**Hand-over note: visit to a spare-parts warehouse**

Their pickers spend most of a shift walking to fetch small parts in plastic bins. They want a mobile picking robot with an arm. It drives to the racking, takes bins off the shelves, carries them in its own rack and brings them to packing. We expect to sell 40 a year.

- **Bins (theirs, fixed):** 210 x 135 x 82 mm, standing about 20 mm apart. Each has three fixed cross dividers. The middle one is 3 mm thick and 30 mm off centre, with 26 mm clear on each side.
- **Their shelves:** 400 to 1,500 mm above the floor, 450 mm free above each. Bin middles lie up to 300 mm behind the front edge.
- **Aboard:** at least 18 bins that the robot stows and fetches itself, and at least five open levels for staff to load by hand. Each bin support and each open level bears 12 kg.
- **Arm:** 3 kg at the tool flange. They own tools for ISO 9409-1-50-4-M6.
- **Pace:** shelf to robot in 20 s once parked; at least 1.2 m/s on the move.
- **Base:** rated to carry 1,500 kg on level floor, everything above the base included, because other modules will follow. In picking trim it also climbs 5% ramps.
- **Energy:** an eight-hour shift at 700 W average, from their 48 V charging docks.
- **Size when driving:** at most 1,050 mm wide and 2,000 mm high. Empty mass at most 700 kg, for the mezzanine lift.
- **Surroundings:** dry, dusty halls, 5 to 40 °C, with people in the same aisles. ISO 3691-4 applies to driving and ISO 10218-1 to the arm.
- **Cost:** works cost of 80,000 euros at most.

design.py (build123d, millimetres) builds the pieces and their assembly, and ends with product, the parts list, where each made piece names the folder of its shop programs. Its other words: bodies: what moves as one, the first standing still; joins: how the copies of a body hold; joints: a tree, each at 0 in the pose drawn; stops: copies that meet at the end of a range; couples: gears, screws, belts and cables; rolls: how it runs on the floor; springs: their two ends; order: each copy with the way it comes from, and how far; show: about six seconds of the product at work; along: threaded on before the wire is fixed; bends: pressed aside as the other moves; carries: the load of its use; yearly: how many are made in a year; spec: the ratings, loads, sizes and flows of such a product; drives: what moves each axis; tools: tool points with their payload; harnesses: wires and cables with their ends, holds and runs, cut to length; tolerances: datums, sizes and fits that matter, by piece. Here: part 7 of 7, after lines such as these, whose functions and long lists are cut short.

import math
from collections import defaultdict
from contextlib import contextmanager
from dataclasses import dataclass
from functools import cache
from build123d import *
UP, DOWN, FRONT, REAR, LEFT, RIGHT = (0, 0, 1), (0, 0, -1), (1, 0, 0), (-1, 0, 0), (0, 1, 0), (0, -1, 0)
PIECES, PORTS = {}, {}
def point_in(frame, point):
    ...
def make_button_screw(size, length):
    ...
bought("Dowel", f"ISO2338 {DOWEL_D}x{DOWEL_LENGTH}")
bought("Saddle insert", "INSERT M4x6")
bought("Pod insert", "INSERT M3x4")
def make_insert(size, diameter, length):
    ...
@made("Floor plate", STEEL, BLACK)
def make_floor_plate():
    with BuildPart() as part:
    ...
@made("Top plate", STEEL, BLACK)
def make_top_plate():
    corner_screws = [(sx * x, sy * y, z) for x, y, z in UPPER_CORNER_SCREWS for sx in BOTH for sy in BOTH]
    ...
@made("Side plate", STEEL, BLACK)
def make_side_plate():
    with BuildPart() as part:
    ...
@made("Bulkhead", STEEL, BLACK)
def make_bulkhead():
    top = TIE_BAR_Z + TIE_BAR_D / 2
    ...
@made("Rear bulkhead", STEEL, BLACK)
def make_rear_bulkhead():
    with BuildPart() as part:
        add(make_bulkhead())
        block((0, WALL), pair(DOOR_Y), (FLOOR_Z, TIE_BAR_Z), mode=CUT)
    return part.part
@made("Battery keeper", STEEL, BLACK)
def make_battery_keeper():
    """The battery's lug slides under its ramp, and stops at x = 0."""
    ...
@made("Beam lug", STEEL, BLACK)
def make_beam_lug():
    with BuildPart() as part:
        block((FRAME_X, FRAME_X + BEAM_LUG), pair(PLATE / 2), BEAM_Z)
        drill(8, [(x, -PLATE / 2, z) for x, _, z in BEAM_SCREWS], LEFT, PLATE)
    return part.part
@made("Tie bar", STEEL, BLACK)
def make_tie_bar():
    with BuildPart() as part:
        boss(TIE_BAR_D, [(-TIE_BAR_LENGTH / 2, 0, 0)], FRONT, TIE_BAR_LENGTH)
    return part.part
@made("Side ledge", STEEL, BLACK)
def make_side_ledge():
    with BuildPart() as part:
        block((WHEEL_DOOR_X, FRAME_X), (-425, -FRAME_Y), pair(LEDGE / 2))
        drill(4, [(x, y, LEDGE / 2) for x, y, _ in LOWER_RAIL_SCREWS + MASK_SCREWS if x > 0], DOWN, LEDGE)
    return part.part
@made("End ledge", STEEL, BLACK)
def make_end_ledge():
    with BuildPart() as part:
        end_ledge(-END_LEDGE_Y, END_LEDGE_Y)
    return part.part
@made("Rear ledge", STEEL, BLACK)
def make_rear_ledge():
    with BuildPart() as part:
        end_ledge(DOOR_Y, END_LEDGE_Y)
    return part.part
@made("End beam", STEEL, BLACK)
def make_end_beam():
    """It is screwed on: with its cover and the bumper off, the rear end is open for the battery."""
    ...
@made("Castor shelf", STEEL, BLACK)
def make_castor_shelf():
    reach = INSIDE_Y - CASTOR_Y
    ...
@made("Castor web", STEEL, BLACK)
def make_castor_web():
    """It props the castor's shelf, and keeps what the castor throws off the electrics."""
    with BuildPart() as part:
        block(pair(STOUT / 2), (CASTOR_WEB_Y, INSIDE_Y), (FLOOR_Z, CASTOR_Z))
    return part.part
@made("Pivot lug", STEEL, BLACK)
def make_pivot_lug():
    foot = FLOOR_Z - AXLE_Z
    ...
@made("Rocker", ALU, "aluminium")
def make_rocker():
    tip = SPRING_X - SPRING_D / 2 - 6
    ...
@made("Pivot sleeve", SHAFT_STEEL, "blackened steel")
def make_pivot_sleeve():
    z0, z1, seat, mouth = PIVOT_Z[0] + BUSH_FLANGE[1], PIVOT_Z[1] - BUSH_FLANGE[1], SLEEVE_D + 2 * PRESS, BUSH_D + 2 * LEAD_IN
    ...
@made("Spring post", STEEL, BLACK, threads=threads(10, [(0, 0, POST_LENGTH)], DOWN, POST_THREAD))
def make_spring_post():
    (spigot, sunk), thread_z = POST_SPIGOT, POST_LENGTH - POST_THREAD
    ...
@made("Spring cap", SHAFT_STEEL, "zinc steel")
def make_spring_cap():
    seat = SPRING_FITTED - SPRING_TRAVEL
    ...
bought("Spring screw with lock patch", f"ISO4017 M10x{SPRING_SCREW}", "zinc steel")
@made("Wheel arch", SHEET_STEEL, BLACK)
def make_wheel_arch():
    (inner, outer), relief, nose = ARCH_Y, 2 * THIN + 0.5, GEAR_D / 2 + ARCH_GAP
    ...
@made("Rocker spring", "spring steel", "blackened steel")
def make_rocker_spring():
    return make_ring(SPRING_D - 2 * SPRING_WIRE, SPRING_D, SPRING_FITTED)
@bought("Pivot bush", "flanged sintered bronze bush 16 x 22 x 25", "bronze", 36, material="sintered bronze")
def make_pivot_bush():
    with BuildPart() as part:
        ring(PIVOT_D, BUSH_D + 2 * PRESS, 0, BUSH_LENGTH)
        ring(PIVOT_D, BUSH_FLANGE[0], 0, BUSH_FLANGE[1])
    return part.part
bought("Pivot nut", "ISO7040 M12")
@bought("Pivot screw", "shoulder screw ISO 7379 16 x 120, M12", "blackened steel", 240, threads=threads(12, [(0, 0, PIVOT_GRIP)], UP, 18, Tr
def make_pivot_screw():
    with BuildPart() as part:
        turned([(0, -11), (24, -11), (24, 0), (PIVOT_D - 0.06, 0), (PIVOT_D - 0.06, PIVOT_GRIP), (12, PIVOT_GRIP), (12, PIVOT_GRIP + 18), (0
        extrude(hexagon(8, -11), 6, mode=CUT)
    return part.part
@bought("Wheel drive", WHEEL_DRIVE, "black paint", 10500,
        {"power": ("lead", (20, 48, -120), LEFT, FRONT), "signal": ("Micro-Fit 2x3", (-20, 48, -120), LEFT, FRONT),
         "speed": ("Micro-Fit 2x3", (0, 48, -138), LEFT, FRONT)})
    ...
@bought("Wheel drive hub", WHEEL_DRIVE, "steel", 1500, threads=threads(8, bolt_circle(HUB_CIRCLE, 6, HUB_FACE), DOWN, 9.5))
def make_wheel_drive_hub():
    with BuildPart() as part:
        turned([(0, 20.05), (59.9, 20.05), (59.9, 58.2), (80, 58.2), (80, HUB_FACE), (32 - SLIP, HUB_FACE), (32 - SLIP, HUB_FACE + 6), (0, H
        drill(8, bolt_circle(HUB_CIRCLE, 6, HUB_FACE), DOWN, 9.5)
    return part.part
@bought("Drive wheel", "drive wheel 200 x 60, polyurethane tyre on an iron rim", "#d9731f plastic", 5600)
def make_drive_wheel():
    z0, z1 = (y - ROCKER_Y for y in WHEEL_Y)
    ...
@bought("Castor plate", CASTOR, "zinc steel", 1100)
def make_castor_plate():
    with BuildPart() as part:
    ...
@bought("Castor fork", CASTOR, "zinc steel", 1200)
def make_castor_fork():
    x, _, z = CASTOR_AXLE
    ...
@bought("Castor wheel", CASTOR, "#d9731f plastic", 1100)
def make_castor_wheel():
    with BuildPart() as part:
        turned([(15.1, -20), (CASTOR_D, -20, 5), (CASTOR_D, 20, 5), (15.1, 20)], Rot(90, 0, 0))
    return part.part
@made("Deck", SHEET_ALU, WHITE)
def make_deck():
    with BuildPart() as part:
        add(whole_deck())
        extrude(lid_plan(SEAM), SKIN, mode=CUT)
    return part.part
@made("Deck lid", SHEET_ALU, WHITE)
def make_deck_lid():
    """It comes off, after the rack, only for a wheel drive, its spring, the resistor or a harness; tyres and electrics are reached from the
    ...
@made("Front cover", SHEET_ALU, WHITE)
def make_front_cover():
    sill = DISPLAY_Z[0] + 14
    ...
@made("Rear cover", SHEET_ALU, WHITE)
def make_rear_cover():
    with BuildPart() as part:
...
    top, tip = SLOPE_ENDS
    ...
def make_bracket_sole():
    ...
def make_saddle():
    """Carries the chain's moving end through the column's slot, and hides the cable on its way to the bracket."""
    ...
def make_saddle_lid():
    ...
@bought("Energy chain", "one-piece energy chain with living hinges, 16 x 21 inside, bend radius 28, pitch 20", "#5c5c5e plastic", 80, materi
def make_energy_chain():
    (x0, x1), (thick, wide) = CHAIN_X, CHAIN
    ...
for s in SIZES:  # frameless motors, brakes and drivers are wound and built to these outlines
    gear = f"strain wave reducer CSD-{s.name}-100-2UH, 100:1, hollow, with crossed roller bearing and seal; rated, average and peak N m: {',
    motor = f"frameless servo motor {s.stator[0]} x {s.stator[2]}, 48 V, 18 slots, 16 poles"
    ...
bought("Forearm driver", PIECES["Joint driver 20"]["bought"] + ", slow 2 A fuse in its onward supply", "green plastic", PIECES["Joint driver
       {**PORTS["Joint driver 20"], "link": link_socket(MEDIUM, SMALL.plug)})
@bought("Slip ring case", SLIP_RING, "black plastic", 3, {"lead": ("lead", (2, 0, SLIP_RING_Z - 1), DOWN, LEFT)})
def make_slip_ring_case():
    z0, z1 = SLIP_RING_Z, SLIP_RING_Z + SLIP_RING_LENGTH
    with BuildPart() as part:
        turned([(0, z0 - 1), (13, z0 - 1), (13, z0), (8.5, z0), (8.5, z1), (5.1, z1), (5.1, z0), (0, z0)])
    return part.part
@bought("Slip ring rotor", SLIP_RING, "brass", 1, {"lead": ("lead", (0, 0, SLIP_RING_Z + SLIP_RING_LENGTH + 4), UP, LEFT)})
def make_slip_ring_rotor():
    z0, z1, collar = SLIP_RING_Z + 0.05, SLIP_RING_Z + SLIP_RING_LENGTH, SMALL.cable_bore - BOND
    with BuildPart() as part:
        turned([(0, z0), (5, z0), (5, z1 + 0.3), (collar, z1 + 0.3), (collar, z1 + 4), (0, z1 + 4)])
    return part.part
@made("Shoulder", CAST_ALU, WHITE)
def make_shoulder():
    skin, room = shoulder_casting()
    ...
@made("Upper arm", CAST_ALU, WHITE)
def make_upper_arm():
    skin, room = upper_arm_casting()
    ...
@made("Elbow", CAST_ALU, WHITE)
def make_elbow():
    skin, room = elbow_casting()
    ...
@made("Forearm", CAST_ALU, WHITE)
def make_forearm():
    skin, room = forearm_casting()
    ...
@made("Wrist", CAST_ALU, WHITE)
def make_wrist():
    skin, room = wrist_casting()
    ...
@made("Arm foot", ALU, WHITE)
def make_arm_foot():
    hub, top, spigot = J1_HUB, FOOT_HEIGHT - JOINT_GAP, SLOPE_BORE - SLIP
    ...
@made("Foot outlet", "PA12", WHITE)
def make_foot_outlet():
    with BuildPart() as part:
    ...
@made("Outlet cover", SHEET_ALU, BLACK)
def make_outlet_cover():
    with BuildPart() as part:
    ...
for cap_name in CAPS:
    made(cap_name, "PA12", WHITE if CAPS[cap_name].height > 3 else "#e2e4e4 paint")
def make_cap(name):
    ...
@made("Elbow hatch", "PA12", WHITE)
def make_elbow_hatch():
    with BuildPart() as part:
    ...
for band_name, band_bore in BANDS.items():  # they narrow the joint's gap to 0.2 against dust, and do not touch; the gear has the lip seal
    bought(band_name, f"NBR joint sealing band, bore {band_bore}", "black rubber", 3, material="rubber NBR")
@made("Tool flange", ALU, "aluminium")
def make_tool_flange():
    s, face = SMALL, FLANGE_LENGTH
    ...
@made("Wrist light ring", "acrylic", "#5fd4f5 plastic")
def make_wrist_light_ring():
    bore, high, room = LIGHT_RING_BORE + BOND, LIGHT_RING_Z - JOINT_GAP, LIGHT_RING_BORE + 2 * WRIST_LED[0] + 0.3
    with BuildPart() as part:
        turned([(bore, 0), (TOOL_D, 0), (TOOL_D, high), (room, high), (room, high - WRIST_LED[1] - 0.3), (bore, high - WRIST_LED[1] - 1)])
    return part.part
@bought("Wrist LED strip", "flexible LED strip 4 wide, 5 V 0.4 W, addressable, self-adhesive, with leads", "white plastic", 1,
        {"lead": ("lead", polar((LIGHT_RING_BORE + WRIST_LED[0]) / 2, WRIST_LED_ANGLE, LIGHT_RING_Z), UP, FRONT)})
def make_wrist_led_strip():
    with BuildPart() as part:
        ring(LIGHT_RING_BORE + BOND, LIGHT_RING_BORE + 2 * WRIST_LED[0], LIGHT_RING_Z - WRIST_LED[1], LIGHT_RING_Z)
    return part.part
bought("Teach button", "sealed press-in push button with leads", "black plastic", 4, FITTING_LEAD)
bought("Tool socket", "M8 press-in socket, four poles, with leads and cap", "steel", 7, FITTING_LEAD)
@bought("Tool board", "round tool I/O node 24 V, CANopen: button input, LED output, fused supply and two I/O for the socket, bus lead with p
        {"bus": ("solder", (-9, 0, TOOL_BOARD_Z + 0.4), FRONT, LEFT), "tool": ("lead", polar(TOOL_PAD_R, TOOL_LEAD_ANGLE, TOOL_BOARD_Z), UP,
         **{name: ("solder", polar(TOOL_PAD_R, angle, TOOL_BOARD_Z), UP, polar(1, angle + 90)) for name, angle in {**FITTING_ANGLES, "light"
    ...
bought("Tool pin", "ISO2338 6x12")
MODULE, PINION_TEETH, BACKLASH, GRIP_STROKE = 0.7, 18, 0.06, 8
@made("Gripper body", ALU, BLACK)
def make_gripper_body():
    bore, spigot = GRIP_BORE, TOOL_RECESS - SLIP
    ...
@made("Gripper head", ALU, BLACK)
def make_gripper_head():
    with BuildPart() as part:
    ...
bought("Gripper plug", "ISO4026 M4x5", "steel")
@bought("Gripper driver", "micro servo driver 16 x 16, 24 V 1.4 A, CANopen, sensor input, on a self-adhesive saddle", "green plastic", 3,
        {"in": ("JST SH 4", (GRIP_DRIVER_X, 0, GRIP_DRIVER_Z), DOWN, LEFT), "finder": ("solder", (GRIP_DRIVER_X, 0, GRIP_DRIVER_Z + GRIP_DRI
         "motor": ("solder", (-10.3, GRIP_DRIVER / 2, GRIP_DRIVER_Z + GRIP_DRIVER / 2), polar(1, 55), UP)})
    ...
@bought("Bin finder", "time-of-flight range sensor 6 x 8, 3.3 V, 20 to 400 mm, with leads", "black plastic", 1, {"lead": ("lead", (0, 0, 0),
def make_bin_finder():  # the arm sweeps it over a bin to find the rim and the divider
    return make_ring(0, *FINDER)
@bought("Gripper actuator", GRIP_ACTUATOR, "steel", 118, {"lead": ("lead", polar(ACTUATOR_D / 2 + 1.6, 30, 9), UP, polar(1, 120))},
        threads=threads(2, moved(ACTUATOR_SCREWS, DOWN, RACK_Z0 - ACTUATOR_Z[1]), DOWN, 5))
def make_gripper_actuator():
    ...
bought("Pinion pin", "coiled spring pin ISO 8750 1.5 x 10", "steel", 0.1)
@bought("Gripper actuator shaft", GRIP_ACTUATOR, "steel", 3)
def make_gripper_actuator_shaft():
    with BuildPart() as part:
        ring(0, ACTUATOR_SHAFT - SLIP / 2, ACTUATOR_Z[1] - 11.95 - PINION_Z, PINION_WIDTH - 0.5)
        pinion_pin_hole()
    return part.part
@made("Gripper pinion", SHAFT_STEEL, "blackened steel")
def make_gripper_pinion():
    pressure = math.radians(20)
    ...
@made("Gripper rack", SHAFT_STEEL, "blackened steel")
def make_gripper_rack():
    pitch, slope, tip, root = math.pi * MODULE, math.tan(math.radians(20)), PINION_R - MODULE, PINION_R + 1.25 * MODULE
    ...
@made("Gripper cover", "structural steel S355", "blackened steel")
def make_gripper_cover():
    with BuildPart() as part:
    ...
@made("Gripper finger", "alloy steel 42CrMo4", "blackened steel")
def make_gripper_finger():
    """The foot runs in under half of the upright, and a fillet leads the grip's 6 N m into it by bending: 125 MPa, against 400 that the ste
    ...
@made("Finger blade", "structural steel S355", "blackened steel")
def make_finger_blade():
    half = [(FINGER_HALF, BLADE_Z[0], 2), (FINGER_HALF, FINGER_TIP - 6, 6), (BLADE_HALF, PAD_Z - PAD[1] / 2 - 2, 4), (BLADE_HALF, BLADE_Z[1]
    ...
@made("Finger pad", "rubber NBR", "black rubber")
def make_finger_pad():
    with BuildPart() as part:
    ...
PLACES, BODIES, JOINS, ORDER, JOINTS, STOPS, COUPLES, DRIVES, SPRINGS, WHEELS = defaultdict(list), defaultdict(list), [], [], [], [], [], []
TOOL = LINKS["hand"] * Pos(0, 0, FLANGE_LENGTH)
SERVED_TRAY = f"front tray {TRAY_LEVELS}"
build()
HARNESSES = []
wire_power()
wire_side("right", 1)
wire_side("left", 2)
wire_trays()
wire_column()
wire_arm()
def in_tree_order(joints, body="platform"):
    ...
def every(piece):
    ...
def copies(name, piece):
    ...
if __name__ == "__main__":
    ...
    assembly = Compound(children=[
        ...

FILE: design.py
        *copies("Button screw M2.5x6 with lock patch", make_button_screw(2.5, 6)),  # Button screw M2.5x6 with lock patch
        *copies("Upper arm root cap", make_cap("Upper arm root cap")),  # Upper arm root cap
        *copies("Upper arm end cap", make_cap("Upper arm end cap")),  # Upper arm end cap
        *copies("Forearm cap", make_cap("Forearm cap")),  # Forearm cap
        *copies("Column cover right", make_column_cover_right()),  # Column cover right
        *copies("Column cover left", make_column_cover_left()),  # Column cover left
        *copies("Saddle", make_saddle()),  # Saddle
        *copies("Saddle insert", make_insert(4, 5, 6)),  # Saddle insert
        *copies("Saddle lid", make_saddle_lid()),  # Saddle lid
        *copies("Bracket sole", make_bracket_sole()),  # Bracket sole
        *copies("Swept housing right", make_swept_housing_right()),  # Swept housing right
        *copies("Swept housing left", make_swept_housing_left()),  # Swept housing left
        *copies("Column back cover", make_column_back_cover()),  # Column back cover
        *copies("Column hood", make_column_hood()),  # Column hood
        *copies("Beacon", make_beacon()),  # Beacon
        *copies("Belt cover", make_belt_cover()),  # Belt cover
        *copies("Foot cover", make_foot_cover()),  # Foot cover
    ])

product = {
    "name": "Warehouse mobile picking robot with lift column and six-axis arm",
    "yearly": 40,
    "pieces": PIECES,
    "bodies": BODIES,
    "joins": JOINS,
    "joints": in_tree_order(JOINTS),
    "stops": STOPS,
    "couples": COUPLES,
    "bends": [["Energy chain-1", "Saddle-1"]],
    "springs": SPRINGS,
    "drives": DRIVES,
    "tools": [{"on": "Tool flange-1", "at": point_in(TOOL, (0, 0, 0)), "payload_kg": 3}],
    "carries": [{"on": every("Tray"), "newtons": 1200}, {"on": every("Shelf"), "newtons": 720},  # 12 kg on each tray and on each upper shelf
                {"on": every("Rack foot"), "newtons": 10000}],  # with rack, column, arm and goods, the 1500 kg that the platform is rated for
    "rolls": {"along": FRONT, "wheels": WHEELS},
    "harnesses": HARNESSES,
    "tolerances": {"together": [["Turntable", "Swing plate"], ["Spine", "Foot block"], ["Spine", "Head plate"]]},  # dowel holes, finish-reamed through the bolted-on plate
    "order": ORDER,
    "show": [{"light": True, "seconds": 0.2},
             {"move": {"lift": 330, "roll": -300}, "seconds": 1.4},
             {"move": {"slew": -88, SERVED_TRAY: TRAY_PULL}, "seconds": 2},
             {"move": {"J1": -82.7, "J2": 39.8, "J3": 29.05, "J4": 56.4, "J5": -4.9, "J6": -144.5}, "seconds": 1.2},
             {"move": {"lift": 61.6}, "seconds": 1},
             {"move": {"grip": GRIP_STROKE}, "seconds": 1}],
    "spec": {"grams": 595000, "size": [None, 910, 1768], "volts": 48, "watts": 700, "run_hours": 8},
}
